Survey contractors map quarries, farms and building sites from the air. They need a six-rotor survey drone that one person can take from a van rack, fly, and put back with nothing removed. We are a specialist maker selling through dealers, who must be able to replace damaged parts with ordinary hand tools. Batteries are changed in the field without tools.

The camera must stay steady and aim from straight down to level. It must not fall if whatever isolates it from vibration fails. If one motor stops, the aircraft should come down upright.

Our works and suppliers cover composites, casting, plastics moulding and forming, printing, machining, sheet metal, welding, coating, rubber and electronics.

| Need | Target or limit |
|---|---|
| Volume | 200 a year |
| Works cost, without batteries and camera | €6,000 |
| Load hung below, with its stabiliser | 1.5 kg |
| Take-off mass | 13 kg at most |
| Hover | 27 min at 1,300 W, rotors at about 3,200 rpm |
| Full thrust to be carried | 49 N at any rotor |
| Batteries, stocked by dealers | two of 22.2 V, 16 Ah, 190 × 65 × 76 mm, 1.98 kg; 44.4 V in series |
| Ready to fly | 2.0 m over the propeller tips, 600 mm high |
| Stowed | 1.1 × 1.0 m |
| Camera steady through | 25° of body roll each way |
| Level landing | 4 g |
| Weather | −10 to 45 °C, light rain |

## Design

**What 13 kg asks of six rotors**

I size at the mass limit: 13 × 9.81 = 128 N, or 21 N a rotor. Hover power falls as disc area grows, but neighbouring discs need a gap. I allow 40 mm. On six equal arms the rotor spacing equals the arm radius, so the propeller sets the span.

| Propeller | Span | Ideal hover power at 13 kg | Efficiency needed for 1,300 W |
|---|---|---|---|
| 18 inch | 1.45 m | 927 W | 71 % |
| **22 inch** | **1.76 m** | **759 W** | **58 %** |
| 26 inch | 2.06 m | 642 W | 49 % |

The 18-inch propeller asks more than propeller, motor and controller together are likely to give. The 26-inch one breaks the span limit. So the rotors sit at a radius of 600 mm with 22-inch propellers.

Such a propeller gives 49 N at 5,000 rpm. At 13 kg it hovers at 5,000 × √(21.3/49) = 3,300 rpm.

**Turning the propellers without gears**

A 135 rpm/V outrunner would run free at 6,000 rpm on 44.4 V, so it can drive the propeller directly at 4,900 rpm. Each controller is limited to 19 A: 844 W in, and at 85 % about 1.4 N m at 513 rad/s, the motor's peak torque. Thrust is then 49 × (4,900/5,000)² = 47 N. Torque follows thrust, so hover at 13 kg needs 0.63 N m of the 0.9 N m the motor can hold.

Two 696 bearings carry each rotor. Air enters through the pod floor, passes controller and windings, and leaves by slots in the bell.

**Stowing the arms**

| Choice | Taken | Why the other loses |
|---|---|---|
| Arms | fold down | Folding sideways leaves the latch to hold the arm in plan; plug-off arms add six field connections and break "nothing removed" |
| Batteries | box below the body | On top, they take the satellite antenna's place |
| Body | two thin decks | One plate of the same metal bends far more |
| Decks | 7075 sheet | 2 mm carbon plate saves about 0.17 kg but costs more |

With a downward fold, thrust closes the joint. The moment is 49 N × 0.395 m = 19.4 N m. The knuckle's collar bears on the root block about 15 mm above the pin: 1.3 kN on some 80 mm², or 16 MPa. The sprung latch only carries the arm's weight while its rotor gives no lift, and four times that in a hard landing.

Disc springs press the fold with 980 N. At a mean radius of 6.2 mm and friction of 0.2 to 0.25, two faces give 2.4 to 3 N m. The arm weighs about 1.8 N m when level and 0.7 at the stowed 70°, so at its drawn sizes it stays where it is put while new. But the springs are squeezed by only 0.3 mm: 0.1 mm of wear or tolerance on each side leaves about 690 N, or 1.7 N m at the lower friction, too little for a level arm. Shims to make that up must be worked out (step 2).

The arm tube is 25 × 23 mm carbon. At the end of the knuckle's sleeve it sees 49 N × 345 mm over 435 mm³, or 39 MPa.

**A body that carries arm bending**

At the middle of the root block's screws the thrust's moment is 49 N × 0.426 m = 20.9 N m. The decks' mid-planes lie 41.5 mm apart, so this becomes 500 N of push and pull. In a 35 mm ear with two screw holes that is 12 MPa. A single 3 mm plate of that width would see 400 MPa. Side panels, bedded in both decks, act as shear webs.

Metal decks screen the control receiver. Its two antennas therefore rise through the hatch and are taped under the plastic cover.

**Batteries out by hand**

Both packs ride on one tray. The user draws the door's lock pin, swings the door 101°, draws the plunger and slides the tray. The plunger catches it again 160 mm out, so it cannot drop. The tray carries the live, shrouded half of the main connector; pulling it isolates the aircraft.

**Steady camera, held twice**

Two direct-drive motors turn roll and pitch. A 1.5 kg load 5 mm off an axis needs 0.07 N m; each motor holds 0.2 and peaks at 0.4.

Four dampers of 2.5 N/mm carry the gimbal. With 1.5 kg it swings at 13 Hz, against 53 Hz from the rotors at 3,200 rpm. Four steel pins pass freely through 12 mm holes in the hanger, with 15 mm washers 5 mm below it. If the dampers tear, the hanger lands on metal. At the 11.7 kg that step 1 seeks, full thrust pulls 2.5 g. With 1.5 kg hung below, the dampers then sag about 4.1 mm at the rear pins, so 4 mm of room would let the rear washers touch and pass vibration.

At 4 g the hanger's upright strip, weakest at the stop pin's 3 mm hole, sees 59 N × 98.5 mm / (43 × 3²/6) = 90 MPa.

**Legs for a 4 g landing**

Each leg takes 255 N and leans 14°. Bending at its socket is 255 × sin 14° × 0.358 m = 22 N m, or 67 MPa in a 22 × 20 mm tube. The skid's lever past the deck edge pulls each inner bracket screw with about 470 N; all eight bracket screws are class 12.9. Legs are fixed in flight. Their sockets clamp the tubes, so a dealer can change a leg together with its bonded skid tee. The skid tube's end fittings are 22 mm across and don't pass the tee's 16 mm bore, so a screw across each one holds it, not glue. With one fitting off and the tee's two screws slackened, the tube slides out; spare tubes come drilled.

**Materials and processes at 200 a year**

| Pieces | Material | Process and what it asks |
|---|---|---|
| Decks, box floor | 7075-T6, 1.5 mm | laser; flat, no tool |
| Side panels, box walls, door, controller tray, payload plate | phenolic laminate, 2 mm | routed; rounded inside corners |
| Root blocks, knuckles, pods, leg fittings, hinge leaves | 6061-T6 | milled; cutter radii |
| Bells, antenna flange, bezels, ferrules | 6061-T6 | turned; bells and flange then milled, ferrules cross-drilled and tapped |
| Motor bases; latches | 7075-T6 | turned; milled |
| Motor shafts | stainless 303 | turned, journals ground |
| Hanger, yoke, camera plate | 5052-H32, 3 mm | laser; first two bent at 3 mm inside radius |
| Battery tray, propeller washers | 6061-T6, 2 mm | laser |
| Posts, keeper, cover lugs | 6061-T6 | sawn bar, tapped |
| Tray guides, pack stop | acetal | milled; sawn |
| Fold bushes | phenolic laminate | turned |
| Latch springs | stainless 304 | coiled |
| Cover | ASA | thermoformed; 4° draft |
| Camera housing | ASA | printed |
| Gasket; battery pad | foam; EPDM | laser |
| Skid caps | EPDM | moulded |
| Power board | FR4 | etched, assembled |

Carbon tubes, propellers, motor cores, bearings, electronics, gimbal motors, camera and fasteners are bought.

**Leads through moving joints**

Six arms at 19 A draw 114 A, or 116 A with the electronics. That is only 7 % under the 125 A main fuse and 3 % under the 120 A connector, so their ratings at 45 °C must be checked, and larger ones chosen if they fall short. Each arm has its own 30 A fuse. Arm leads run inside the tube, wrap the knuckle's round back, and have slack between the decks for folding. Gimbal leads pass through the motors' hollow shafts.

**Building and repairing it**

Root blocks, leg brackets and power board go on the lower deck, then the box with its gimbal. Bench-tested arms are pinned in and plugged in before panels and upper deck close the body. Legs, flight controller, cover, batteries, door and propellers follow. To unplug an arm, a dealer lifts the cover and controller tray and works through the hatch.

**Check against the brief**

| Target | Verdict |
|---|---|
| 200 a year | not shown: the formed cover and moulded caps need only simple tools, but machine time for 1,200 each of root blocks, knuckles and pods must be worked out |
| €6,000 | not costed; sheet decks, formed cover and six equal arms serve it, but parts and labour must be added up before release |
| 1.5 kg load | to be tested; the roll motor's bearings carry it overhung |
| 13 kg | estimate 12.0 kg, of which leads 0.3; about 12.8 with full load; to be weighed |
| 27 min, 1,300 W | missed: 0.63 N m × 345 rad/s × 6 / 85 % = 1,530 W at 13 kg, so about 1,500 W at 12.8 kg; the 585 Wh of 27 min at 1,300 W then last 23 min (step 1) |
| About 3,200 rpm | to be tested; 3,270 expected at 12.8 kg |
| 49 N at a rotor | to be tested; the fold's 16 MPa and the decks' 12 are under a tenth of their alloys' yield, about 240 and 460 MPa; the tube's 39 MPa needs its maker's limit, and bonds need a proof load |
| Dealers' batteries, no tools | met by changing the loaded tray; each spare pair needs its own tray, socket and fuse |
| 2.0 m, 600 mm | met: 1.76 m, 530 mm |
| Stowed 1.1 × 1.0 m | about 970 × 880 mm with arms at 70° and blades turned 10°, nothing removed; to be tried by one person at a van rack |
| Straight down to level | met: reaches 20° above level |
| 25° of roll | travel met: 30°, stops at 33°; steadiness to be tested |
| Camera caught | to be tested by a drop |
| 4 g landing | to be tested |
| One motor lost | to be tested; with the opposite rotor idle, four give 188 N, but heading is no longer controlled, so the flight controller needs a program for coming down upright while turning |
| −10 to 45 °C, rain | to be tested; motors and pods are open to cooling air, so a waterproof coating for the speed controllers must be specified first |
| Hand-tool repair | met for propellers, whole legs and skid tubes; missed for arms: their tubes are bonded in, so dealers stock arms whole, but an arm's fold springs must be squeezed with 980 N to enter the block, and no way to do that with hand tools is worked out (step 2) |

Three more weak spots remain. The 5 mm of room under the gimbal's hanger is to be checked at full load and thrust, as dampers a fifth softer would use it up and call for longer pins. The two side arms stop at 76° on the leg brackets. Stowed blades clear legs and each other by only about 19 mm, an estimate to be tried.

**Still to be done**

The model that follows has neither of these yet. Release waits for both.

1. Work out how to take about 1.1 kg out of the airframe: 1,300 W lifts 11.7 kg, and with the full load the aircraft weighs about 12.8.
2. Work out how hand tools keep the fold springs squeezed as a whole arm enters its block, and which shims make up for wear and tolerance there.

design.py (build123d, millimetres) builds the pieces and their assembly, and ends with product, the parts list, where each made piece names the folder of its shop programs. Its other words: bodies: what moves as one, the first standing still; joins: how the copies of a body hold; joints: a tree, each at 0 in the pose drawn; stops: copies that meet at the end of a range; springs: their two ends; cables: drawn only; order: each copy with the way it comes from, and how far; show: about six seconds of the product at work; yearly: how many are made in a year; spec: the ratings, loads, sizes and flows of such a product; drives: what moves each axis; tools: tool points with their payload; balances: it walks, flies, swims or balances. Part 1 of 3:

FILE: design.py
"""Six-rotor aerial survey drone: folding arms, battery box, two-axis camera gimbal."""

from math import asin, cos, degrees, radians, sin, tan

from build123d import *


# ---------------------------------------------------------------- sizes

# Layout; the nose is +x
R_MOTOR = 600
Z_ARM = 443
ARM_ANGLES = [30 + 60 * k for k in range(6)]
FACE_ANGLES = [60 * k for k in range(6)]
M3_CLEAR, M3_CORE, M3_SINK = 3.4, 2.5, 6.8  # clearance, tap drill and ISO 10642 countersink
BOND, TUBE_BOND, CLAMP_PLAY, DOWEL_PRESS = 0.1, 0.2, 0.1, 0.02  # fits of a bonded bush, a bonded tube, a clamped tube and a dowel
LEAD_IN = 0.5

PLATE, DECK = 2, 1.5
TAB, TAB_ROOT = 20, 1.1
SLOT_LENGTH, SLOT_WIDTH = TAB + 4 * TAB_ROOT, PLATE + 0.3

# Centre body
DECK_GAP = 40
Z_LOWER_DECK, Z_UPPER_DECK = Z_ARM - DECK_GAP / 2 - DECK, Z_ARM + DECK_GAP / 2
Z_INSIDE, Z_TOP = Z_LOWER_DECK + DECK, Z_UPPER_DECK + DECK
DECK_APOTHEM, EAR_END, EAR_WIDTH = 156.5, 188, 35
PANEL_APOTHEM, PANEL_LENGTH, PANEL_TABS = 152, 135.6, (-35, 35)
TAB_PLAY, PANEL_SLOT = 0.1, TAB + 0.4  # the panels are shear webs: their tabs are bedded in the decks' slots
HATCH_APOTHEM, HATCH_CORNER = 64, 14  # passes the power board; its flats face the spacers
R_SPACER = 84
BEZEL_D, BEZEL_T, BEZEL_CHAMFER, FITTING_D, FITTING_HOLE = 36, 2.5, 1, 8, 8.2

# Arm fold; x runs outward from the hinge pin, z from the tube's axis
R_FOLD, FOLD_Z, SIDE_FOLD, FULL_FOLD = 205, -8, 76, 90
FOLD_PIN, FOLD_PIN_PLAY, FOLD_PIN_LENGTH, FOLD_PIN_HEAD, FOLD_PIN_GRIP = 6, 0.02, 37, (9, 1.5), 34.2
BLOCK_WIDTH, BLOCK_BACK, CHEEK_R, CHEEK_TOP = 34, -45, 9, 17.5
FORK_GAP, WEB_BACK, WEB_FRONT, WEB_TOP, EAR_EDGE, WIRE_ROOM = 24, -21, -9.5, 13.5, EAR_END - R_FOLD, 20
BLOCK_SCREWS = [(x, y) for x in (-40, -22) for y in (-13.5, 13.5)]
BLOCK_DOWELS, BLOCK_DOWEL, BLOCK_DOWEL_LENGTH, BLOCK_DOWEL_DEPTH = [(-31, -13.5), (-31, 13.5)], 3, 10, 7
DOWEL_HOLE, DOWEL_SLOT = 3.2, 4
BLOCK_RECESS = (-25, 24, 16, 3)  # middle, length, height, depth
WIRE_BORE, WIRE_WAY, WIRE_BUSH, WIRE_Z, WIRE_WINDOW = 14, 12, 12, 2.5, (14, 7, 3.2)  # bushes and window pass the arm's XT30 plug
LINER_LENGTH, LINER_WALL = 18, 0.4  # a sleeve that covers both edges of the window
TONGUE_WIDTH, TONGUE_BOTTOM, SADDLE_R, COLLAR_CORNER = 19.2, FOLD_Z + WEB_FRONT, 10, 7  # the leads wrap the tongue's round back as the arm folds
TONGUE_TOP = TONGUE_BOTTOM + 2 * SADDLE_R
LUG_BACK, LUG_TOP, NOTCH_WIDTH, NOTCH_FLOOR, STOP_FROM, STOP_RELIEF = 4.5, 15.5, 5, 11.5, 2, 0.5
COLLAR_FRONT, SLEEVE_D, SLEEVE_END, CROSS_PIN_X = 16, 29, 50, 36
# Disc springs press the bushes' flanges on the cheeks with 980 N: 2.4 to 3 N m of friction hold the arm, which weighs 1.8 N m, at any angle
BUSH_D, BUSH_PRESS, BUSH_BORE, BUSH_LENGTH, BUSH_FLANGE_D, BUSH_FLANGE_T = 8, 0.03, FOLD_PIN + 0.03, 9.5, 17, 1.5
DISC_SPRING = (15, 8.2, 0.8, 1.2)  # outside, bore, thickness and free height; 0.9 high as fitted
PIN_D, PIN_LENGTH = 4, 32  # stainless dowels
LATCH_PIVOT, LATCH_WIDTH, LATCH_TOP, LATCH_LIFT = (-4.5, 14.5), FORK_GAP - 0.4, 19.5, 15
LATCH_TAIL, TAIL_UNDER, TAIL_CORNER, LATCH_HEEL, HOOK_TIP = -15.5, 16.5, 3.2, 11, 12.5
RIDGE_BACK, RIDGE_FRONT, RIDGE_TOP = -13.5, -10.5, 26  # the thumb's ridge stays above the deck when it is pressed
RIDGE_FOOT = RIDGE_FRONT + RIDGE_TOP - LATCH_TOP
HOOK, HOOK_LAND, HOOK_RAMP, LATCH_UNDER, HEEL_FRONT, LATCH_CHAMFER = CHEEK_R + 0.05, 1.2, 3.3, LUG_TOP + 0.2, -2, 1.5
LATCH_NOSE, LATCH_THROAT = HOOK + HOOK_LAND + HOOK_RAMP, HEEL_FRONT + LATCH_UNDER - LATCH_HEEL
SPRING_X, SPRING_D, SPRING_WIRE, SPRING_COILS, SPRING_FREE, SPRING_SEATS = -12.6, 4, 0.45, 6, 10.5, (10.5, 18.5)
SPRING_HOLE, LATCH_BORE = 4.4, PIN_D + 0.2  # the latch floats on its pin, so that its hook drops home behind any lug

# Motor pod; x and y from the rotor's axis, z from the tube's axis
POD_D, POD_WALL, POD_BOTTOM, POD_TOP = 74, 2, -SLEEVE_D / 2, 7
POD_RIM_D, POD_NECK_TOP, POD_NECK, POD_SLEEVE_END = 73, 5.5, -39, -66
POD_TUBE_STOP, POD_PIN_X, POD_WIRE_Z = -41, -54, -4.5
POD_CHAMFER = 1.5
R_MOTOR_SCREW, MOTOR_SCREW_SEAT, MOTOR_SCREW_BORE = 31, -9, 6
R_INLET, INLET_D, INLET_SPREAD = 30, 7, (-17, 0, 17)  # air enters by the floor, passes controller and windings, and leaves by the bell's slots
ESC_D, ESC_T, PAD_T = 50, 6, 1
ESC_TOP = POD_BOTTOM + POD_WALL + PAD_T + ESC_T
MOTOR_PLUG, MOTOR_PLUG_AT, MOTOR_PLUG_PITCH = (22, 12, 5), (5, 12), 3.5  # a mated MR30 pair

# Tubes of roll-wrapped carbon, ground to 0.03; an arm's cross holes are drilled in the bonding jig, a skid tube's before it is fitted
ARM_TUBE_D, LEG_TUBE_D, SKID_TUBE_D, TUBE_WALL = 25, 22, 16, 1
ARM_TUBE_LENGTH = R_MOTOR + POD_TUBE_STOP - R_FOLD - COLLAR_FRONT
ARM_TUBE_HOLE = PIN_D + 0.2
ARM_TUBE_HOLES = (CROSS_PIN_X - COLLAR_FRONT, ARM_TUBE_LENGTH + POD_PIN_X - POD_TUBE_STOP)

# Outrunner 6010
BASE_D, BASE_LIP, BASE_TOP = 76, 6, 11
TOWER_D, STATOR_SEAT_D, STATOR_Z, TOWER_TOP = 26, 21.95, 16, 28.5
BEARING_BORE, BEARING_D, BEARING_WIDTH, BEARING_SHOULDER_D, BEARING_PLAY = 6, 15, 5, 12.5, 0.01  # ball bearing 696, its outer ring sliding in an H7 seat
WAVE_WASHER, WAVE_FITTED = (14.8, 11, 0.2, 1.1), 0.8  # outside, bore, thickness, free height; under the upper outer ring, it preloads the pair
SLEEVE_BUSH, SLEEVE_BUSH_HOLE = (11, 9, 4), 11.1  # outside, bore and length of the bush round the leads of motors and gimbal
R_VENT, VENT_D = 21, SLEEVE_BUSH_HOLE
STATOR_D, STATOR_STACK, COIL_OVERHANG, STATOR_SLOTS, MAGNETS = 60, 10, 3, 24, 28
BELL_D, BELL_SKIRT, BELL_CEILING, PROP_SEAT_Z, PROP_SEAT_D = 68, 12, 31, 38, 30
RING_D, RING_Z, RING_HEIGHT, RING_STOP_D = 66, 15, 12, 63
BELL_POCKET = (15, 29, 3.5, 3)  # inner and outer radius, depth, rib; each rotor is balanced to G6.3 with putty in these pockets
OUTLET_SAW_D, OUTLET_WIDTH, OUTLET_DEPTH = 40, 3, 5.5
R_OUTLET_SAW = BELL_D / 2 + OUTLET_SAW_D / 2 - OUTLET_DEPTH
SHAFT_SEAT_D, SHAFT_COLLAR_D, SHAFT_COLLAR_Z, SHAFT_ENDS, PILOT_D = 8, 11, 36.4, (4, 44.5), 6
CLIP_GROOVE_D, CLIP_GROOVE_Z, CLIP_GROOVE_WIDTH, SHIM_T = 5, 5.8, 0.75, 0.5  # retaining ring DIN 6799

# Carbon propeller, 22 inch, 49 N at 5,000 rpm
HUB_D, HUB_T, PROP_SCREW_SPAN, PROP_WASHER_D, PROP_WASHER_T = 32, 4.5, 18, 26, 2
BLADE_FLOOR, BLADE_LAND = 0.4, 0.8
BLADE = [  # radius, leading edge, trailing edge, thickness, pitch angle
    (8, 11, -11, 3.6, 0), (16, 13, -12, 3.7, 0), (28, 15, -13, 3.9, 3), (45, 15, -17, 4.2, 8),
    (70, 15, -24, 4.2, 12), (100, 14, -31, 4, 12), (140, 13, -35, 3.8, 10.5), (180, 12, -32, 3.4, 9),
    (220, 10, -25, 2.9, 7.7), (250, 8, -17, 2.4, 7), (270, 6, -9, 1.9, 6.6), (280, 3, -3, 1.4, 6.4)]

# Cover and satellite antenna
GASKET_T, GASKET_SQUEEZED = 3, 2.1
Z_COVER = Z_TOP + GASKET_SQUEEZED
COVER_APOTHEM, COVER_CORNER, COVER_DRAFT, COVER_SHOULDER = 96, 26, 4, 17.5
COVER_HEIGHT, CROWN_APOTHEM, CROWN_CORNER, COVER_WALL = 36, 51, 8, 2
COVER_SCREW_Z, LUG_SECTION, LUG_BACK_R, LUG_THREAD, LUG_DRILLED = 4, 10, 79, 5, 6.2
FLANGE_D, FLANGE_T, FLANGE_CHAMFER, R_FLANGE_SCREW, FLANGE_BORE, FLANGE_SINK, COAX_HOLE = 94, 5, 1.5, 38, 6.5, 2, 12
ANTENNA_D, ANTENNA_HEIGHT, R_ANTENNA_SCREW, ANTENNA_THREAD = 61, 22, 20, 6
Z_FLANGE = Z_COVER + COVER_HEIGHT

# Avionics
MOUNT_D, MOUNT_HEIGHT = 10, 10
FC_MOUNTS = [(x, y) for x in (-68, 68) for y in (-42, 42)]
FC_SIZE, RADIO_SIZE, R_RADIO = (85, 44, 14), (30, 50, 10), 115
Z_FC_TRAY = Z_TOP + MOUNT_HEIGHT
BOARD_APOTHEM, BOARD_CORNER, BOARD_T, BOARD_SPACER = 62, 8, 1.6, 8
BOARD_HOLES = [(x, y) for x in (-30, 30) for y in (-52, 52)]
Z_BOARD = Z_INSIDE + BOARD_SPACER
ARM_PLUG = (49, 26, 10.2, 5.2)  # inner radius, length, width, height of a mated XT30 pair
ARM_PLUG_PINS, ARM_PLUG_HOLE = [(51.5, 2.5), (51.5, -2.5)], 1.9  # XT30PW
MAIN_PADS, MAIN_PAD_HOLE, AVIONICS_PLUG, GIMBAL_PLUG = [(-56, -9), (-56, 9)], 4.4, (10, 30), (10, -30)
GROMMET_HOLE = 10
MAIN_LEAD_HOLES, COAX_WAY, GIMBAL_WAY = [(-118.5, -9), (-118.5, 9)], (-20, -80), (20, 80)

# Battery box
BOX_X, BOX_Y, Z_FLOOR = 130, 91, 308
Z_FLOOR_TOP = Z_FLOOR + DECK
BOX_HEIGHT = Z_LOWER_DECK - Z_FLOOR_TOP
Z_BOX = Z_LOWER_DECK - BOX_HEIGHT / 2
FLOOR_LIP, SIDE_TABS, REAR_TABS = 2, (-80, 0, 80), (-48, 48)
POST, POST_Y, CORNER_POST_X, TIE_POST_X = 8, 85, -124, 109
HINGE_AT, HINGE_LEVELS, HINGE_SCREWS, HINGE_SCREW_OUT = (BOX_X - PLATE, PLATE - BOX_Y), (-29, 29), (-8, 8), 7.3
WALL_SCREW_LEVELS = [level + z for level in HINGE_LEVELS for z in HINGE_SCREWS]
LEAF_LENGTH, LEAF_T, LEAF_HEIGHT, KNUCKLE_D, DOOR_PIN, DOOR_PLAY = 11, 3.5, 26, 5, 2, 0.2
LEAF_SHORT, DOOR_PIN_BORE = LEAF_T + DOOR_PLAY, DOOR_PIN + 0.03
KEEPER, KEEPER_HEIGHT, KEEPER_Y, KEEPER_SCREWS = 12, 19, 82.2, (-5.5, 5.5)
KEEPER_X, LOCK_PIN, LOCK_HOLE = BOX_X - PLATE - KEEPER / 2, 5, 5.5  # the lock's pin passes through the wall into the keeper
LOCK_FLANGE, LOCK_SCREWS, LOCK_KNOB, LOCK_REACH, LOCK_TRAVEL = (11, 38, 4), [(0, -14), (0, 14)], (14, 3.5), 6.5, 5
WHIP_AT, WHIP_LENGTH = (-40, -82), 215
SMA_D, SMA_PITCH, SMA_HOLE, SMA_DEPTH = 6.35, 0.706, 6.5, 7  # SMA bulkhead, 1/4-36 UNS

# Battery tray
PACK, BATTERY_PAD_T = (190, 65, 76), 2
TRAY_BACK, TRAY_FRONT, TRAY_HALF, TRAY_RISE, TRAY_TAPER = -110, 127.7, 72, 5, (18, 8)
Z_TRAY = Z_FLOOR_TOP + TRAY_RISE
Z_PACK = Z_TRAY + PLATE + BATTERY_PAD_T
STRAP_X, STRAP_WIDTH, WEBBING_T, LOOP_RISE, PACKS_HALF = (-50, 50), 20, 1, 16, PACK[1] + 0.5
PACK_STOP, PACK_STOP_X, PACK_STOP_SCREWS, GRIP_X, GRIP_SLOT = (8, 80, 8), 100, (-30, 30), 113, (60, 16)
GUIDE, GUIDE_X, GUIDE_Y, GUIDE_GROOVE = (80, 11, 12), 87, 69, (3.3, 2.3)
GUIDE_RAMP, GUIDE_FLARE = (12, 0.4), (8, 11)  # length and end height of the lower and the upper lip's lead-in
GUIDE_SCREWS = [(x, 7.2) for x in (-28, 28)]
PLUNGER_X, PLUNGER_Z, PLUNGER_BOSS, PLUNGER_HOLE = 80, TRAY_RISE + PLATE / 2, 24, 8.5
PLUNGER_THREAD, PLUNGER_PIN, PLUNGER_REACH, PLUNGER_TRAVEL, PLUNGER_BARREL = (8, 1, 13), 4, 23, 5, 9  # indexing plunger M8 x 1
PLUNGER_KNOB, PLUNGER_TAPPED, PLUNGER_DRILLED, PLUNGER_PIN_HOLE = (16, 10), 12.5, 14, 4.3
NOTCH, NOTCH_RAMP, OUT_STOP = (5.2, 4.5), 10, 160  # the plunger locks the tray at home, and catches it again 160 out
SOCKET_X, PLUG_X, PLUG_SCREW_Y, POLE_Y, POLE_D, POLE_LENGTH = -104, -118.5, 18, 9, 6, 11
FUSE_HOLDER, FUSE_X, Z_FUSE = (22, 60, 18), -74, Z_PACK + PACK[2]

# Landing gear; z runs up the leg from the skid's axis
TRACK, Z_SKID, LEG_SPLAY, SKID_LENGTH = 554, 12, 14, 540
TEE_SLEEVE_D, TEE_HALF, TEE_BODY_HALF, TEE_BODY_TOP, TEE_TOP, LEG_FOOT = 21, 32, 14, 12, 37, 10
TEE_EAR_FROM, TEE_EAR_TOP, TEE_PINCH = 21, 18.5, (26.5, 14.5)
SOCKET_D, SOCKET_MOUTH, SOCKET_SHOULDER, LEG_HEAD = 27, 358, 396, 392
SOCKET_LUG, SOCKET_PINCH_X, SOCKET_PINCHES = 22, 18, (7, 21)
SOCKET_SLIT, SLIT_SAW_D, SLIT_SAW_AT = 2, 40, (26.5, 16)  # the slit ends in the saw's arc
PINCH_WIDTH, PINCH_BLEND, TEE_SLIT, TEE_SLIT_DEPTH = 10, 4.2, 2.5, 14.5
BLADE_T, BLADE_WIDTH, BLADE_END = 10, 25, 413  # the socket's tongue; the shoulder beside it bears on the bracket's cheeks
LEG_BOLT_Z, LEG_BOLT_Y, BRACKET_T, BRACKET_CHEEKS = 405, (-7, 7), 4, 20
BRACKET_SLOT, LEG_BOLT_HOLE, LEG_WASHER_T = BLADE_T + 0.1, 5.3, 1
FERRULE_D, FERRULE_COLLAR, FERRULE_SPIGOT_D, FERRULE_SPIGOT = 22, 17, 18.6, 22
FERRULE_SCREW_Z, FERRULE_SCREW_SEAT, FERRULE_SCREW_BORE = 9, 9.1, 6.5  # a screw crosses ferrule and tube; its head is sunk, and its thread is in the far wall
BARB_D, BARB_LENGTH = 19.4, 6
CAP_D, CAP_LENGTH, CAP_BORE = 2 * Z_SKID, 26, 17.6

# Payload
ROLL_Y = 15  # the roll axis passes through the common centre of mass of yoke, pitch motor and camera
PAYLOAD_SPACER, PAYLOAD_SPACERS = 8, [(x, y) for x in (-28, 28) for y in (-25, 25)]
DAMPER_D, DAMPER_HEIGHT, PAYLOAD_MOUNTS = 15, 12, [(x, y) for x in (-48, 48) for y in (-40, 40)]
Z_PAYLOAD_PLATE = Z_FLOOR - PAYLOAD_SPACER - PLATE
SHEET, SHEET_BEND = 3, 3
Z_HANGER, Z_GIMBAL, HANGER_X = Z_PAYLOAD_PLATE - DAMPER_HEIGHT - SHEET, 222, -97
# A steel pin hangs from each payload spacer and passes freely through the hanger; if the dampers tear, the hanger lands on the pins' washers
ANTI_DROP_PLAY, ANTI_DROP_HOLE, ANTI_DROP_WASHER = 5, 12, (15, 3.2, 1.5)  # room under the hanger; its holes; outside, bore and thickness
ANTI_DROP_FLATS, ANTI_DROP_STUD, ANTI_DROP_TAPPED = 5.5, 6, 7
ANTI_DROP_LENGTH, Z_ANTI_DROP = DAMPER_HEIGHT + SHEET + ANTI_DROP_PLAY, Z_HANGER - ANTI_DROP_PLAY
GIMBAL_MOTOR_D, GIMBAL_MOTOR_LENGTH, GIMBAL_PCD, GIMBAL_BORE = 46, 21, 25, 8
CAMERA, CAMERA_CHAMFER, CAMERA_WALL = (80, 60, 48), 6, 2.4
YOKE_X, YOKE_Y, YOKE_WIDTH, YOKE_EYE = HANGER_X + GIMBAL_MOTOR_LENGTH, CAMERA[1] / 2 + GIMBAL_MOTOR_LENGTH, 28, 36
YOKE_TRIM = 1.5  # slots let the yoke slide so far each way on the roll motor, to balance it
ROLL_STOP, PITCH_STOPS = 33, (-23, 113)  # the controller keeps 3 degrees inside these
STOP_PIN, STOP_PIN_LENGTH, STOP_STUD, R_STOP_PIN, HORN_WIDTH = 6, 24, 6, 28, 6
HORN_OFFSET = degrees(asin((STOP_PIN + HORN_WIDTH) / 2 / R_STOP_PIN))
PITCH_PIN_ANGLE = 180 - degrees(asin((STOP_PIN + YOKE_WIDTH) / 2 / R_STOP_PIN)) - PITCH_STOPS[1]
CAMERA_SCREWS = [(x, z) for x in (-34, 34) for z in (-18, 18)]
CORE, CORE_BAY, IMU = (56, 52, 31), (34, 7, 12), (4, 20, 16)
IMU_X = -(CORE[0] + IMU[0]) / 2
LENS_D, LENS_MOUNT_Z, PORT_AT, PORT_D, CARD_SLOT_AT, CARD_SLOT = 36, -12, (-10, -13), 14, (7, -8), (26, 10)

LOW = (Align.CENTER, Align.CENTER, Align.MIN)
HIGH = (Align.CENTER, Align.CENTER, Align.MAX)
UP, DOWN = (0, 0, 1), (0, 0, -1)
AHEAD, ASTERN, LEFT, RIGHT = (1, 0, 0), (-1, 0, 0), (0, 1, 0), (0, -1, 0)


def polar(r, angle):
    return r * cos(radians(angle)), r * sin(radians(angle))


def circle_of(r, count, first=0):
    return [polar(r, first + 360 * k / count) for k in range(count)]


def at(point, way=UP):
    """A place whose z points that way."""
    return Location(Plane(origin=point, z_dir=way))


def half_section(*points):
    """A section of (radius, z) points, to be revolved about z."""
    with BuildSketch(Plane.XZ) as section:
        with BuildLine():
            Polyline(*points, close=True)
        make_face()
    return section.sketch


def near(shapes, *points):
    """Of the vertices or edges, those nearest to the points."""
    return [min(shapes, key=lambda s: (s.center() - Vector(p)).length) for p in points]


def hexagon(apothem, corner, rotation=30):
    with BuildSketch() as outline:
        RegularPolygon(apothem, 6, major_radius=False, rotation=rotation)
        fillet(outline.vertices(), corner)
    return outline.sketch


def on_leg(y, z):
    """A point of the leg, as x and z of its bracket."""
    splay = radians(LEG_SPLAY)
    return TRACK / 2 - z * sin(splay) - y * cos(splay) - R_FOLD, Z_SKID + z * cos(splay) - y * sin(splay) - Z_LOWER_DECK


def fold_stop(z):
    """Where the underside of a side arm's collar lies when it is folded, as x and z of its leg bracket."""
    angle, below = radians(SIDE_FOLD), Z_ARM + FOLD_Z - Z_LOWER_DECK - z
    return (below * cos(angle) + TONGUE_BOTTOM - FOLD_Z) / sin(angle), z


DECK_SCREWS = [tuple((Rot(0, 0, a) * Pos(R_FOLD + x, y)).position)[:2] for a in ARM_ANGLES for x, y in BLOCK_SCREWS]
DECK_SPACERS = circle_of(R_SPACER, 6)
POSTS = [(x, y) for x in (CORNER_POST_X, TIE_POST_X) for y in (-POST_Y, POST_Y)]
GUIDE_HOLES = [(x0 + x, side * (GUIDE_Y + y)) for side in (1, -1) for x0 in (-GUIDE_X, GUIDE_X) for x, y in GUIDE_SCREWS]
MOTOR_SCREWS = circle_of(R_MOTOR_SCREW, 4, 45)
BASE_VENTS = circle_of(R_VENT, 6)
POD_INLETS = [spot for turn in INLET_SPREAD for spot in circle_of(R_INLET, 4, turn)]
PROP_SCREWS = circle_of(PROP_SCREW_SPAN / 2, 2)
FLANGE_SCREWS, ANTENNA_SCREWS = circle_of(R_FLANGE_SCREW, 6, 45), circle_of(R_ANTENNA_SCREW, 3)
GIMBAL_SCREWS = circle_of(GIMBAL_PCD / 2, 4, 45)
CORE_SCREWS = [polar(R_STOP_PIN, angle) for angle in (180 - PITCH_PIN_ANGLE, PITCH_PIN_ANGLE)]  # the second is the stud of the pitch axis's stop pin
PAYLOAD_HOLES = [(x, ROLL_Y + y) for x, y in PAYLOAD_SPACERS]
PLUG_SCREWS, SOCKET_SCREWS = [[(x, y) for y in (-PLUG_SCREW_Y, PLUG_SCREW_Y)] for x in (PLUG_X, SOCKET_X)]
PACK_STOP_HOLES = [(PACK_STOP_X, y) for y in PACK_STOP_SCREWS]
LEG_BOLTS = [on_leg(y, LEG_BOLT_Z) for y in LEG_BOLT_Y]
COVER_LEAN = tan(radians(COVER_DRAFT))
COVER_NORMAL = (cos(radians(COVER_DRAFT)), 0, sin(radians(COVER_DRAFT)))
COVER_SCREW_AT = (COVER_APOTHEM - COVER_SCREW_Z * COVER_LEAN, 0, COVER_SCREW_Z)
LUG_LENGTH = COVER_APOTHEM - COVER_WALL - LUG_BACK_R - (LUG_SECTION / 2 - GASKET_SQUEEZED) * COVER_LEAN


# ---------------------------------------------------------------- centre body

def deck_outline():
    with BuildSketch() as outline:
        RegularPolygon(DECK_APOTHEM, 6, major_radius=False, rotation=ARM_ANGLES[0])
        with PolarLocations(EAR_END / 2, 6, ARM_ANGLES[0]):
            Rectangle(EAR_END, EAR_WIDTH)
        fillet(outline.vertices(), 3)
        with Locations(*[Rot(0, 0, a) * Pos(PANEL_APOTHEM + PLATE / 2, y) for a in FACE_ANGLES for y in PANEL_TABS]):
            Rectangle(SLOT_WIDTH, PANEL_SLOT, mode=Mode.SUBTRACT)
        with Locations(*DECK_SCREWS, *DECK_SPACERS):
            Circle(M3_CLEAR / 2, mode=Mode.SUBTRACT)
    return outline.sketch


def box_seats():
    """Slots for the tabs of the box walls, and holes for its posts."""
    with BuildSketch() as seats:
        with Locations(*[(x, side * (BOX_Y - PLATE / 2)) for x in SIDE_TABS for side in (-1, 1)]):
            SlotOverall(SLOT_LENGTH, SLOT_WIDTH)
        with Locations(*[(PLATE / 2 - BOX_X, y) for y in REAR_TABS]):
            SlotOverall(SLOT_LENGTH, SLOT_WIDTH, rotation=90)
        with Locations(*POSTS):
            Circle(M3_CLEAR / 2)
    return seats.sketch


def tabbed(start, end, height, tabs, relieved=False):
    """A wall's outline, with tabs above and below; their roots are rounded, or relieved to leave square flanks with a lead-in."""
    height -= 2 * TAB_PLAY
    with BuildSketch() as outline:
        with Locations(((start + end) / 2, 0)):
            Rectangle(end - start, height)
        with Locations(*[(x, 0) for x in tabs]):
            Rectangle(TAB, height + 2 * DECK)
            if relieved:
                with GridLocations(TAB + 2 * TAB_ROOT, height, 2, 2):
                    Circle(TAB_ROOT, mode=Mode.SUBTRACT)
        flanks = [x + dx for x in tabs for dx in (-TAB / 2, TAB / 2)]
        if relieved:
            chamfer(near(outline.vertices(), *[(x, way * (height / 2 + DECK)) for x in flanks for way in (1, -1)]), LEAD_IN)
        else:
            fillet(near(outline.vertices(), *[(x, way * height / 2) for x in flanks for way in (1, -1)]), TAB_ROOT)
    return outline.sketch


def make_upper_deck():
    with BuildPart() as deck:
        extrude(deck_outline(), DECK)
        extrude(hexagon(HATCH_APOTHEM, HATCH_CORNER), DECK, mode=Mode.SUBTRACT)
        with Locations(*FC_MOUNTS):
            Hole(M3_CLEAR / 2)
    return deck.part


def make_lower_deck():
    with BuildPart() as deck:
        extrude(deck_outline(), DECK)
        extrude(box_seats(), DECK, mode=Mode.SUBTRACT)
        with BuildSketch():
            RectangleRounded(90, 70, 12)  # airway from the battery box
            with PolarLocations(R_FOLD, 6, ARM_ANGLES[0]):
                with Locations(BLOCK_DOWELS[0]):
                    Circle(DOWEL_HOLE / 2)
                with Locations(BLOCK_DOWELS[1]):
                    SlotOverall(DOWEL_SLOT, DOWEL_HOLE, rotation=90)
        extrude(amount=DECK, mode=Mode.SUBTRACT)
        with Locations(*BOARD_HOLES):
            Hole(M3_CLEAR / 2)
        with Locations(*MAIN_LEAD_HOLES, COAX_WAY, GIMBAL_WAY):
            Hole(GROMMET_HOLE / 2)
    return deck.part


def make_side_panel():
    with BuildPart() as panel:
        extrude(tabbed(-PANEL_LENGTH / 2, PANEL_LENGTH / 2, DECK_GAP, PANEL_TABS, relieved=True), PLATE)
    return panel.part


def make_fitting_panel():
    with BuildPart() as panel:
        add(make_side_panel())
        Hole(FITTING_HOLE / 2)
    return panel.part


def make_bezel():
    with BuildPart() as bezel:
        Cylinder(BEZEL_D / 2, BEZEL_T, align=LOW)
        chamfer(bezel.edges().filter_by(GeomType.CIRCLE).sort_by(Axis.Z)[-1], BEZEL_CHAMFER)
        Hole(FITTING_HOLE / 2)
    return bezel.part


def make_power_board():
    with BuildPart() as board:
        extrude(hexagon(BOARD_APOTHEM, BOARD_CORNER, rotation=0), BOARD_T)
        with Locations(*BOARD_HOLES):
            Hole(1.6)
        with Locations(*MAIN_PADS):
            Hole(MAIN_PAD_HOLE / 2)
        with PolarLocations(0, 6, ARM_ANGLES[0]), Locations(*ARM_PLUG_PINS):
            Hole(ARM_PLUG_HOLE / 2)
    return board.part


def make_controller_tray():
    x, y = FC_MOUNTS[-1]
    with BuildPart() as tray:
        with BuildSketch() as outline:
            Rectangle(2 * x, FC_SIZE[1] + 4)
            with Locations((-x, 0), (x, 0)):
                Rectangle(14, 2 * y + 14)
            fillet(outline.vertices(), 6)
        extrude(amount=PLATE)
        with Locations(*FC_MOUNTS):
            Hole(M3_CLEAR / 2)
    return tray.part


# ---------------------------------------------------------------- cover

def cover_body(inset, below):
    """The cover's skirt and six facets as a solid, that much inside its skin and continued below its rim."""
    rows = [(-below, COVER_APOTHEM + below * COVER_LEAN - inset, COVER_CORNER - inset),
            (COVER_SHOULDER - 0.6 * inset, COVER_APOTHEM - (COVER_SHOULDER - 0.6 * inset) * COVER_LEAN - inset, COVER_CORNER - inset),
            (COVER_HEIGHT - inset, CROWN_APOTHEM - 0.2 * inset, CROWN_CORNER)]
    with BuildPart() as body:
        loft([Plane.XY.offset(z) * hexagon(apothem, corner) for z, apothem, corner in rows], ruled=True)
        fillet([e for e in body.edges() if abs(e.center().Z - rows[1][0]) < 0.01], 5 - inset)
    return body.part


def make_cover():
    with BuildPart() as cover:
        add(cover_body(0, 0))
        add(cover_body(COVER_WALL, 1), mode=Mode.SUBTRACT)
        with Locations(*FLANGE_SCREWS):
            Hole(M3_CLEAR / 2)
        Hole(COAX_HOLE / 2)
        with Locations(*[Rot(0, 0, a) * at(COVER_SCREW_AT, COVER_NORMAL) for a in FACE_ANGLES]):
            Hole(M3_CLEAR / 2, 4)
    return cover.part


def make_cover_gasket():
    with BuildPart() as gasket:
        extrude(hexagon(COVER_APOTHEM + 1.5, COVER_CORNER + 1.5), GASKET_T)
        extrude(hexagon(COVER_APOTHEM - 1.8, COVER_CORNER - 1.8), GASKET_T, mode=Mode.SUBTRACT)
    return gasket.part


LUG_SCREW_AT = Vector(COVER_SCREW_AT) + (-LUG_BACK_R, 0, GASKET_SQUEEZED) - Vector(COVER_NORMAL) * COVER_WALL


def make_cover_lug():
    lean = LUG_SECTION / 2 * COVER_LEAN
    with BuildPart() as lug:
        with BuildSketch(Plane.XZ):
            Polygon((0, 0), (LUG_LENGTH + lean, 0), (LUG_LENGTH - lean, LUG_SECTION), (0, LUG_SECTION), align=None)
        extrude(amount=LUG_SECTION / 2, both=True)
        with Locations((R_SPACER - LUG_BACK_R, 0)):
            Hole(M3_CLEAR / 2)
        with Locations(at(LUG_SCREW_AT, COVER_NORMAL)):
            Hole(1.5, LUG_THREAD)
            Hole(M3_CORE / 2, LUG_DRILLED)
    return lug.part


def make_antenna_flange():
    with BuildPart() as flange:
        Cylinder(FLANGE_D / 2, FLANGE_T, align=LOW)
        chamfer(flange.edges().filter_by(GeomType.CIRCLE).sort_by(Axis.Z)[-1], FLANGE_CHAMFER)
        Hole(COAX_HOLE / 2)
        with Locations(*[(x, y, FLANGE_T) for x, y in FLANGE_SCREWS]):
            CounterBoreHole(M3_CLEAR / 2, FLANGE_BORE / 2, FLANGE_SINK)
        with Locations(*[at((x, y, 0), DOWN) for x, y in ANTENNA_SCREWS]):
            CounterSinkHole(M3_CLEAR / 2, M3_SINK / 2, counter_sink_angle=90)
    return flange.part


# ---------------------------------------------------------------- battery box

def side_wall_outline():
    with BuildSketch() as outline:
        add(tabbed(-BOX_X, HINGE_AT[0] - DOOR_PLAY, BOX_HEIGHT, SIDE_TABS))
        with Locations(*[(CORNER_POST_X, z) for z in WALL_SCREW_LEVELS]):
            Circle(M3_CLEAR / 2, mode=Mode.SUBTRACT)
    return outline.sketch


def hinge_seats(edge, inward):
    """Notches for the knuckles and holes for the leaves, on a plate's hinged edge."""
    with BuildSketch() as seats:
        with Locations(*[(edge, z) for z in HINGE_LEVELS]):
            RectangleRounded(KNUCKLE_D + 2.4, LEAF_HEIGHT + 1, TAB_ROOT)
        with Locations(*[(edge + inward * HINGE_SCREW_OUT, z) for z in WALL_SCREW_LEVELS]):
            Circle(M3_CLEAR / 2)
    return seats.sketch


def make_hinge_wall():
    with BuildPart() as wall:
        extrude(side_wall_outline(), PLATE)
        extrude(hinge_seats(HINGE_AT[0], -1), PLATE, mode=Mode.SUBTRACT)
    return wall.part


def make_lock_wall():
    with BuildPart() as wall:
        extrude(side_wall_outline(), PLATE)
        with Locations((KEEPER_X, 0)):
            Hole(LOCK_HOLE / 2)
            with Locations(*LOCK_SCREWS):
                Hole(M3_CLEAR / 2)
        with Locations((PLUNGER_X, PLUNGER_Z - BOX_HEIGHT / 2)):
            Hole(PLUNGER_HOLE / 2)
    return wall.part


def make_rear_wall():
    with BuildPart() as wall:
        extrude(tabbed(PLATE - BOX_Y + 0.1, BOX_Y - PLATE - 0.1, BOX_HEIGHT, REAR_TABS), PLATE)
        with Locations(*[(y, z) for y in (-POST_Y, POST_Y) for z in HINGE_LEVELS]):
            Hole(M3_CLEAR / 2)
        with BuildSketch():
            with GridLocations(90, 14, 2, 4):
                SlotOverall(44, 4)
        extrude(amount=PLATE, mode=Mode.SUBTRACT)
    return wall.part


def make_door():
    start, end = HINGE_AT[1] + DOOR_PLAY, BOX_Y - 0.3
    with BuildPart() as door:
        with Locations(((start + end) / 2, -0.8)):
            Box(end - start, BOX_HEIGHT - 2.6, PLATE, align=LOW)  # its top passes under the deck's screws
        extrude(hinge_seats(HINGE_AT[1], 1), PLATE, mode=Mode.SUBTRACT)
        with Locations(*[(KEEPER_Y, z) for z in KEEPER_SCREWS]):
            Hole(M3_CLEAR / 2)
    return door.part


def make_box_floor():
    with BuildPart() as floor:
        with BuildSketch():
            with Locations((-FLOOR_LIP / 2, 0)):
                RectangleRounded(2 * BOX_X + FLOOR_LIP, 2 * (BOX_Y + FLOOR_LIP), 3)
        extrude(amount=DECK)
        extrude(box_seats(), DECK, mode=Mode.SUBTRACT)
        with Locations(*GUIDE_HOLES, *PAYLOAD_HOLES, *PLUG_SCREWS):
            Hole(M3_CLEAR / 2)
        with Locations(GIMBAL_WAY):
            Hole(GROMMET_HOLE / 2)
        with Locations(WHIP_AT):
            Hole(SMA_HOLE / 2)
    return floor.part


TAP_DEPTH, CORE_DEPTH = 8, 10  # blind M3 holes


def blind_m3():
    """A blind M3 hole at each current location."""
    Hole(1.5, TAP_DEPTH)
    Hole(M3_CORE / 2, CORE_DEPTH)


def make_corner_post():
    with BuildPart() as post:
        Box(POST, POST, BOX_HEIGHT)
        with Locations(at((0, 0, BOX_HEIGHT / 2)), at((0, 0, -BOX_HEIGHT / 2), DOWN)):
            blind_m3()
        with Locations(*[at((0, 0, z), LEFT) for z in WALL_SCREW_LEVELS], *[at((0, 0, z), AHEAD) for z in HINGE_LEVELS]):
            Hole(1.5)
    return post.part


def make_tie_post():
    with BuildPart() as post:
        Cylinder(POST / 2, BOX_HEIGHT)
        with Locations(at((0, 0, BOX_HEIGHT / 2)), at((0, 0, -BOX_HEIGHT / 2), DOWN)):
            blind_m3()
    return post.part


def make_hinge_leaf():
    with BuildPart() as leaf:
        with Locations((-LEAF_LENGTH, 0, 0)):
            Box(LEAF_LENGTH - LEAF_SHORT, LEAF_T, LEAF_HEIGHT, align=(Align.MIN, Align.MIN, Align.CENTER))
        with BuildSketch() as knuckle:
            Polygon((-LEAF_LENGTH, 0), (0, 0), polar(KNUCKLE_D / 2, 45), (0, LEAF_T), (-LEAF_LENGTH, LEAF_T), align=None)
            Circle(KNUCKLE_D / 2)
            fillet(near(knuckle.vertices(), (-KNUCKLE_D / 2, 0)), 1.6)
        extrude(amount=-LEAF_HEIGHT / 2)
        Hole(DOOR_PIN_BORE / 2)
        with Locations(*[at((-HINGE_SCREW_OUT, 0, z), LEFT) for z in HINGE_SCREWS]):
            Hole(1.5)
    return leaf.part


def make_door_keeper():
    with BuildPart() as keeper:
        Box(KEEPER, KEEPER, KEEPER_HEIGHT)
        with Locations(*[at((0, 0, z), AHEAD) for z in KEEPER_SCREWS]):
            Hole(1.5)
        with Locations(at((0, KEEPER / 2, 0), LEFT)):
            CounterSinkHole(LOCK_HOLE / 2, LOCK_HOLE / 2 + LEAD_IN, counter_sink_angle=90)
    return keeper.part


def make_battery_tray():
    (taper, narrowing), (width, depth) = TRAY_TAPER, NOTCH
    side = [(TRAY_BACK, TRAY_HALF - narrowing), (TRAY_BACK + taper, TRAY_HALF), (TRAY_FRONT, TRAY_HALF)]
    with BuildPart() as tray:
        with BuildSketch() as plan:
            Polygon(*[(x, -y) for x, y in side], *side[::-1], align=None)
            fillet(plan.vertices(), 6)
            # pushed in, the tray lifts the plunger by its taper and by the ramp of the rear notch
            for x, ramp in ((PLUNGER_X, 0), (PLUNGER_X - OUT_STOP, NOTCH_RAMP)):
                with Locations((x, TRAY_HALF)):
                    Polygon((-width / 2, 0), (-width / 2, -depth), (width / 2, -depth), (width / 2 + ramp, 0), align=None, mode=Mode.SUBTRACT)
            with Locations(*[(x, way * (PACKS_HALF + 0.8)) for x in STRAP_X for way in (-1, 1)]):
                SlotCenterToCenter(STRAP_WIDTH + 1, SLOT_WIDTH, mode=Mode.SUBTRACT)
            with Locations((GRIP_X, 0)):
                SlotOverall(*GRIP_SLOT, rotation=90, mode=Mode.SUBTRACT)
        extrude(amount=PLATE)
        with Locations(*SOCKET_SCREWS, *PACK_STOP_HOLES):
            Hole(M3_CLEAR / 2)
    return tray.part


def make_pack_stop():
    with BuildPart() as stop:
        Box(*PACK_STOP, align=LOW)
        with Locations(*[(0, y) for y in PACK_STOP_SCREWS]):
            Hole(1.5)
    return stop.part


def make_tray_guide():
    (depth, width), (ramp, foot), (flare, mouth), half = GUIDE_GROOVE, GUIDE_RAMP, GUIDE_FLARE, GUIDE[0] / 2
    end = [(half - ramp, TRAY_RISE), (half, foot), (half, mouth), (half - flare, TRAY_RISE + width)]
    with BuildPart() as guide:
        Box(*GUIDE, align=(Align.CENTER, Align.MIN, Align.MIN))
        with BuildSketch(Plane.XZ):
            Polygon(*end, *[(-x, z) for x, z in end[::-1]], align=None)
        extrude(amount=-depth, mode=Mode.SUBTRACT)
        with Locations(*GUIDE_SCREWS):
            Hole(1.5)
    return guide.part


PLUNGER_SEAT = (PLUNGER_X - GUIDE_X, BOX_Y - PLATE - GUIDE_Y, PLUNGER_Z)


def make_latch_guide():
    x, y, _ = PLUNGER_SEAT
    d, pitch, _ = PLUNGER_THREAD
    with BuildPart() as guide:
        add(make_tray_guide())
        with Locations((x, GUIDE[1], 0)):
            Box(PLUNGER_BOSS, y - GUIDE[1], GUIDE[2], align=(Align.CENTER, Align.MIN, Align.MIN))
        with Locations(at(PLUNGER_SEAT, LEFT)):
            Hole(d / 2, PLUNGER_TAPPED)
            Hole((d - pitch) / 2, PLUNGER_DRILLED)
            Hole(PLUNGER_PIN_HOLE / 2)
    return guide.part


def make_battery_pad():
    with BuildPart() as pad:
        with BuildSketch():
            RectangleRounded(PACK[0] + 2, 2 * PACKS_HALF - 0.2, 1.5)
        extrude(amount=BATTERY_PAD_T)
    return pad.part


# ---------------------------------------------------------------- folding arm

def pin_hole(diameter):
    """A through hole with a lead-in, at each current location."""
    CounterSinkHole(diameter / 2, diameter / 2 + LEAD_IN, counter_sink_angle=90)


def lead_in(diameter):
    """The chamfer at the mouth of a bore, at each current location."""
    Cone(diameter / 2 - LEAD_IN, diameter / 2 + LEAD_IN, 2 * LEAD_IN, align=HIGH, mode=Mode.SUBTRACT)


def make_root_block():
    half, nose = DECK_GAP / 2, FOLD_Z - CHEEK_R
    middle, length, height, depth = BLOCK_RECESS
    with BuildPart() as block:
        with BuildSketch(Plane.XZ) as side:
            Polygon((BLOCK_BACK, -half), (EAR_EDGE + 1, -half), (-11, nose), (CHEEK_R, nose), (CHEEK_R, CHEEK_TOP - 3), (CHEEK_R - 3, CHEEK_TOP),
                    (WEB_FRONT, half), (BLOCK_BACK, half), align=None)
            fillet(near(side.vertices(), (CHEEK_R, nose)), CHEEK_R)
            fillet(near(side.vertices(), (-11, nose)), 6.5)
        extrude(amount=BLOCK_WIDTH / 2, both=True)
        with BuildSketch():
            with Locations((WEB_FRONT, 0)):
                Rectangle(30, FORK_GAP, align=(Align.MIN, Align.CENTER))
            with Locations((WEB_BACK, 0)):
                RectangleRounded(50, WIRE_ROOM, 6.5, align=(Align.MAX, Align.CENTER))
        extrude(amount=half, both=True, mode=Mode.SUBTRACT)
        with BuildSketch():
            with Locations((CHEEK_R, 0)):
                Trapezoid(FORK_GAP + 2 * LEAD_IN, LEAD_IN, 45, align=(Align.CENTER, Align.MIN), rotation=90)
        extrude(amount=half, both=True, mode=Mode.SUBTRACT)
        # behind the pocket for the latch's tail, the web rises to the upper deck and keeps the rain out
        with BuildSketch(Plane.XY.offset(WEB_TOP)):
            with Locations((EAR_EDGE, 0)):
                RectangleRounded(50, FORK_GAP, TAIL_CORNER, align=(Align.MIN, Align.CENTER))
        extrude(amount=half - WEB_TOP, mode=Mode.SUBTRACT)
        for way in (1, -1):
            with BuildSketch(Plane.XZ.offset(way * BLOCK_WIDTH / 2)):
                with Locations((middle, 0)):
                    RectangleRounded(length, height, 3.5)
            extrude(amount=-way * depth, mode=Mode.SUBTRACT)
        with Locations(at((0, 0, WIRE_Z), AHEAD)):
            Hole(WIRE_BORE / 2)
        with Locations(at((0, BLOCK_WIDTH / 2, FOLD_Z), LEFT)):
            pin_hole(FOLD_PIN)
        with Locations(at((LATCH_PIVOT[0], BLOCK_WIDTH / 2, LATCH_PIVOT[1]), LEFT)):
            pin_hole(PIN_D - DOWEL_PRESS)
        with Locations(*[at((x, y, -half), DOWN) for x, y in BLOCK_DOWELS]):
            Hole((BLOCK_DOWEL - DOWEL_PRESS) / 2, BLOCK_DOWEL_DEPTH)
            Hole(BLOCK_DOWEL / 2 - 0.1, BLOCK_DOWEL_DEPTH + 1)
        with Locations((SPRING_X, 0, SPRING_SEATS[0])):
            Cylinder(SPRING_HOLE / 2, 10, align=LOW, mode=Mode.SUBTRACT)
        with Locations(*[at((x, y, way * half), (0, 0, way)) for x, y in BLOCK_SCREWS for way in (1, -1)]):
            blind_m3()
    return block.part


def make_arm_knuckle():
    rib, tangent, saddle = BLOCK_WIDTH / 2, polar(SLEEVE_D / 2, 45)[0], SADDLE_R - CHEEK_R
    with BuildPart() as knuckle:
        with BuildSketch(Plane.XZ):
            Polygon((saddle, TONGUE_BOTTOM), (CHEEK_R, TONGUE_BOTTOM), (CHEEK_R, LUG_TOP), (LUG_BACK, LUG_TOP), (LUG_BACK, TONGUE_TOP), (saddle, TONGUE_TOP), align=None)
            with Locations((saddle, TONGUE_BOTTOM + SADDLE_R)):
                Circle(SADDLE_R)
        extrude(amount=TONGUE_WIDTH / 2, both=True)
        with BuildSketch(Plane.YZ.offset(CHEEK_R)):
            with Locations((0, TONGUE_BOTTOM)):
                RectangleRounded(BLOCK_WIDTH, SLEEVE_D / 2 - TONGUE_BOTTOM, COLLAR_CORNER, align=(Align.CENTER, Align.MIN))
        extrude(amount=COLLAR_FRONT - CHEEK_R)
        with Locations((CHEEK_R + NOTCH_WIDTH / 2, 0, NOTCH_FLOOR)):
            Box(NOTCH_WIDTH, BLOCK_WIDTH, 10, align=LOW, mode=Mode.SUBTRACT)
        # only the collar's upper part bears on the cheeks, and takes the thrust
        with BuildSketch(Plane.YZ.offset(CHEEK_R)):
            with Locations(*[(side * (TONGUE_WIDTH + 20) / 2, STOP_FROM) for side in (1, -1)]):
                RectangleRounded(20, 30, 3.2, align=(Align.CENTER, Align.MAX))
        extrude(amount=STOP_RELIEF, mode=Mode.SUBTRACT)
        with BuildSketch(Plane.YZ.offset(COLLAR_FRONT)):
            Circle(SLEEVE_D / 2)
            corners = [(tangent, -tangent), (rib, rib - 2 * tangent), (rib, 2 * tangent - rib), (tangent, tangent)]
            Polygon(*corners, *[(-y, -z) for y, z in corners], align=None)
            Circle((ARM_TUBE_D + TUBE_BOND) / 2, mode=Mode.SUBTRACT)
        extrude(amount=SLEEVE_END - COLLAR_FRONT)
        with Locations(at((SLEEVE_END, 0, 0), AHEAD)):
            lead_in(ARM_TUBE_D + TUBE_BOND)
        with BuildSketch(Plane.YZ):
            with Locations((0, TONGUE_TOP)):
                RectangleRounded(*WIRE_WINDOW, align=(Align.CENTER, Align.MIN))
        extrude(amount=COLLAR_FRONT, mode=Mode.SUBTRACT)
        with Locations(at((0, 0, FOLD_Z), LEFT)):
            Hole(BUSH_D / 2)
        with Locations(at((CROSS_PIN_X, 0, 0), LEFT)):
            Hole((PIN_D - DOWEL_PRESS) / 2)
    return knuckle.part


BUSH_OUTSIDE = [((BUSH_D + BUSH_PRESS) / 2 - LEAD_IN, BUSH_LENGTH), ((BUSH_D + BUSH_PRESS) / 2, BUSH_LENGTH - LEAD_IN), ((BUSH_D + BUSH_PRESS) / 2, BUSH_FLANGE_T),
                (BUSH_FLANGE_D / 2, BUSH_FLANGE_T)]


def make_fold_bush():
    with BuildPart() as bush:
        revolve(half_section((BUSH_BORE / 2, BUSH_LENGTH), *BUSH_OUTSIDE, (BUSH_FLANGE_D / 2, LEAD_IN), (BUSH_FLANGE_D / 2 - LEAD_IN, 0), (BUSH_BORE / 2, 0)), Axis.Z)
    return bush.part

def make_arm_latch():
    with BuildPart() as latch:
        with BuildSketch(Plane.XZ) as side:
            Polygon((LATCH_TAIL, TAIL_UNDER), (WEB_FRONT, TAIL_UNDER), (WEB_FRONT, LATCH_HEEL), (HEEL_FRONT, LATCH_HEEL), (LATCH_THROAT, LATCH_UNDER), (HOOK, LATCH_UNDER),
                    (HOOK, HOOK_TIP), (HOOK + HOOK_LAND, HOOK_TIP), (LATCH_NOSE, HOOK_TIP + HOOK_RAMP), (LATCH_NOSE, LATCH_TOP),
                    (RIDGE_FOOT, LATCH_TOP), (RIDGE_FRONT, RIDGE_TOP), (RIDGE_BACK, RIDGE_TOP), (RIDGE_BACK, LATCH_TOP), (LATCH_TAIL, LATCH_TOP), align=None)
            chamfer(near(side.vertices(), (LATCH_NOSE, LATCH_TOP)), LATCH_CHAMFER)
        extrude(amount=LATCH_WIDTH / 2, both=True)
        with BuildSketch():
            with Locations((LATCH_TAIL, 0)):
                RectangleRounded(50, LATCH_WIDTH, TAIL_CORNER, align=(Align.MIN, Align.CENTER))
        extrude(amount=RIDGE_TOP, mode=Mode.INTERSECT)
        with Locations(at((LATCH_PIVOT[0], 0, LATCH_PIVOT[1]), LEFT)):
            Hole(LATCH_BORE / 2)
        with Locations((SPRING_X, 0, SPRING_SEATS[1])):
            Cylinder(SPRING_HOLE / 2, 2, align=HIGH, mode=Mode.SUBTRACT)
    return latch.part


def make_latch_spring():
    return ring(SPRING_D, SPRING_D - 2 * SPRING_WIRE, SPRING_SEATS[1] - SPRING_SEATS[0])


def make_arm_tube():
    with BuildPart() as tube:
        add(ring(ARM_TUBE_D, ARM_TUBE_D - 2 * TUBE_WALL, ARM_TUBE_LENGTH))
        with Locations(*[at((0, 0, z), LEFT) for z in ARM_TUBE_HOLES]):
            Hole(ARM_TUBE_HOLE / 2)
    return tube.part


def make_motor_pod():
    floor = POD_BOTTOM + POD_WALL
    with BuildPart() as pod:
        with BuildSketch(Plane.XY.offset(POD_BOTTOM)) as plan:
            Circle(POD_D / 2)
            Rectangle(-POD_NECK, SLEEVE_D, align=(Align.MAX, Align.CENTER))
            fillet([v for v in plan.vertices() if POD_NECK + 1 < v.X < 0 and abs(v.Y) > 1], 6.5)
        extrude(amount=POD_NECK_TOP - POD_BOTTOM)
        chamfer([e for e in pod.edges().group_by(Axis.Z)[0] if e.center().X > POD_NECK + 0.1], POD_CHAMFER)
        with Locations((0, 0, POD_NECK_TOP)):
            Cylinder(POD_RIM_D / 2, POD_TOP - POD_NECK_TOP, align=LOW)
        with Locations(at((POD_NECK, 0, 0), ASTERN)):
            Cylinder(SLEEVE_D / 2, POD_NECK - POD_SLEEVE_END, align=LOW)
        with BuildSketch(Plane.XY.offset(floor)) as room:
            Circle(POD_D / 2 - POD_WALL)
            with PolarLocations(R_MOTOR_SCREW + 1, 4, 45):
                Circle(5.5, mode=Mode.SUBTRACT)
            fillet([v for v in room.vertices() if abs(Vector(v).length - (POD_D / 2 - POD_WALL)) < 0.01 and abs(v.Y) > 1], 4.2)
        extrude(amount=POD_TOP - floor, mode=Mode.SUBTRACT)
        with Locations(at((POD_SLEEVE_END, 0, 0), ASTERN)):
            Hole((ARM_TUBE_D + TUBE_BOND) / 2, POD_TUBE_STOP - POD_SLEEVE_END)
            lead_in(ARM_TUBE_D + TUBE_BOND)
        with Locations(at((POD_TUBE_STOP, 0, POD_WIRE_Z), ASTERN)):
            Hole(WIRE_BORE / 2, WIRE_BUSH)
        with Locations(at((POD_PIN_X, 0, 0), LEFT)):
            Hole((PIN_D - DOWEL_PRESS) / 2)
        with Locations(*[at((x, y, POD_BOTTOM), DOWN) for x, y in MOTOR_SCREWS]):
            CounterBoreHole(M3_CLEAR / 2, MOTOR_SCREW_BORE / 2, MOTOR_SCREW_SEAT - POD_BOTTOM)
        with Locations(*POD_INLETS):
            Hole(INLET_D / 2)
    return pod.part


# ---------------------------------------------------------------- motor and propeller

SEAT_R, STOP_R, LIP_R = (BEARING_D + BEARING_PLAY) / 2, BEARING_SHOULDER_D / 2, POD_RIM_D / 2 + 0.05
BASE_OUTSIDE = [(STATOR_SEAT_D / 2 - 0.5, TOWER_TOP), (STATOR_SEAT_D / 2, TOWER_TOP - 0.5), (STATOR_SEAT_D / 2, STATOR_Z), (TOWER_D / 2, STATOR_Z), (TOWER_D / 2, BASE_TOP),
                (BASE_D / 2 - 0.5, BASE_TOP), (BASE_D / 2, BASE_TOP - 0.5), (BASE_D / 2, BASE_LIP)]
WAVE_Z = TOWER_TOP - BEARING_WIDTH - WAVE_FITTED
BASE_UPPER_SEAT = [(SEAT_R + 0.3, TOWER_TOP), (SEAT_R, TOWER_TOP - 0.3), (SEAT_R, WAVE_Z), (STOP_R, WAVE_Z)]
BASE_UNDERSIDE = [(LIP_R, BASE_LIP), (LIP_R, POD_TOP), (SEAT_R + 0.3, POD_TOP), (SEAT_R, POD_TOP + 0.3), (SEAT_R, POD_TOP + BEARING_WIDTH), (STOP_R, POD_TOP + BEARING_WIDTH)]


def make_motor_base():
    with BuildPart() as base:
        revolve(half_section(*BASE_OUTSIDE, *BASE_UNDERSIDE, *BASE_UPPER_SEAT[::-1]), Axis.Z)
        with Locations(*MOTOR_SCREWS):
            Hole(1.5)
        with Locations(*BASE_VENTS):
            Hole(VENT_D / 2)
    return base.part


BELL_OUTSIDE = [(PROP_SEAT_D / 2, PROP_SEAT_Z), (PROP_SEAT_D / 2 + 0.8, PROP_SEAT_Z - 0.8), (BELL_D / 2 - 3, PROP_SEAT_Z - 1.4), (BELL_D / 2, PROP_SEAT_Z - 4)]
BELL_INSIDE = [(RING_D / 2 + 0.3, BELL_SKIRT), (RING_D / 2, BELL_SKIRT + 0.3), (RING_D / 2, RING_Z + RING_HEIGHT), (RING_STOP_D / 2, RING_Z + RING_HEIGHT), (RING_STOP_D / 2, BELL_CEILING)]
COLLAR_BORE = SHAFT_COLLAR_D + 1


def bell_pocket():
    """One of the six pockets between the ribs that fan the windings."""
    inner, outer, _, rib = BELL_POCKET
    with BuildSketch() as pocket:
        Circle(outer)
        Circle(inner, mode=Mode.SUBTRACT)
        apex = rib / 2 / sin(radians(30))
        Polygon((apex, 0), (apex + 50, -50 * tan(radians(30))), (apex + 50, 50 * tan(radians(30))), align=None, mode=Mode.INTERSECT)
        fillet(pocket.vertices().filter_by(lambda v: abs(v.Y) > 1), 3.5)
    return pocket.sketch


def make_rotor_bell():
    bore, collar = SHAFT_SEAT_D / 2, COLLAR_BORE / 2
    with BuildPart() as bell:
        revolve(half_section(*BELL_OUTSIDE, (BELL_D / 2, BELL_SKIRT), *BELL_INSIDE, (bore, BELL_CEILING), (bore, SHAFT_COLLAR_Z), (collar, SHAFT_COLLAR_Z), (collar, PROP_SEAT_Z)), Axis.Z)
        for a in FACE_ANGLES:
            extrude(Pos(0, 0, BELL_CEILING) * Rot(0, 0, a) * bell_pocket(), BELL_POCKET[2], mode=Mode.SUBTRACT)
        with BuildSketch(Plane.XY.offset(BELL_CEILING)):
            with PolarLocations(R_OUTLET_SAW, 6):
                Circle(OUTLET_SAW_D / 2)
        extrude(amount=-OUTLET_WIDTH, mode=Mode.SUBTRACT)
        with Locations(*PROP_SCREWS):
            Hole(1.5)
    return bell.part


SHAFT_PRESS, PILOT_PLAY, SHAFT_COLLAR_T = 0.03, 0.05, 1.5
JOURNAL_D = BEARING_BORE + 0.004  # ground to k5


def make_motor_shaft():
    journal, seat, collar, pilot = JOURNAL_D / 2, (SHAFT_SEAT_D + SHAFT_PRESS) / 2, SHAFT_COLLAR_D / 2, (PILOT_D - PILOT_PLAY) / 2
    foot, tip = SHAFT_ENDS
    with BuildPart() as shaft:
        revolve(half_section(
            (0, foot), (journal - 0.4, foot), (journal, foot + 0.4), (journal, TOWER_TOP), (seat - 0.3, TOWER_TOP), (seat, TOWER_TOP + 0.6), (seat, SHAFT_COLLAR_Z),
            (collar, SHAFT_COLLAR_Z), (collar, SHAFT_COLLAR_Z + SHAFT_COLLAR_T), (pilot, SHAFT_COLLAR_Z + SHAFT_COLLAR_T), (pilot, tip - 0.5), (pilot - 0.5, tip), (0, tip)), Axis.Z)
        with Locations((0, 0, CLIP_GROOVE_Z)):
            add(ring(BEARING_BORE + 1, CLIP_GROOVE_D, CLIP_GROOVE_WIDTH), mode=Mode.SUBTRACT)  # for DIN 6799
    return shaft.part


def blade_section(r, lead, trail, thickness, angle):
    """A flat-bottomed aerofoil across x, with a land at each edge."""
    def point(share, rise):
        y = lead + (trail - lead) * share
        return Vector(r, y, BLADE_FLOOR + y * tan(radians(angle)) + rise)

    crown = thickness - BLADE_LAND
    back = [point(share, BLADE_LAND + crown * full) for share, full in ((0, 0), (0.1, 0.62), (0.33, 1), (0.68, 0.64), (1, 0))]
    return Face(Wire([Edge.make_line(point(0, 0), back[0]), Edge.make_spline(back, parameters=[0, 0.13, 0.36, 0.69, 1]),
                      Edge.make_line(back[-1], point(1, 0)), Edge.make_line(point(1, 0), point(0, 0))]))


def make_propeller_ccw():
    with BuildPart() as blade:
        loft([blade_section(*row) for row in BLADE])
    with BuildPart() as propeller:
        Cylinder(HUB_D / 2, HUB_T, align=LOW)
        with PolarLocations(0, 2):
            add(blade.part)
        Hole(PILOT_D / 2)
        with Locations(*PROP_SCREWS):
            Hole(M3_CLEAR / 2)
    return propeller.part


def make_propeller_cw():
    with BuildPart() as propeller:
        add(make_propeller_ccw())
        mirror(about=Plane.XZ, mode=Mode.REPLACE)
    return propeller.part
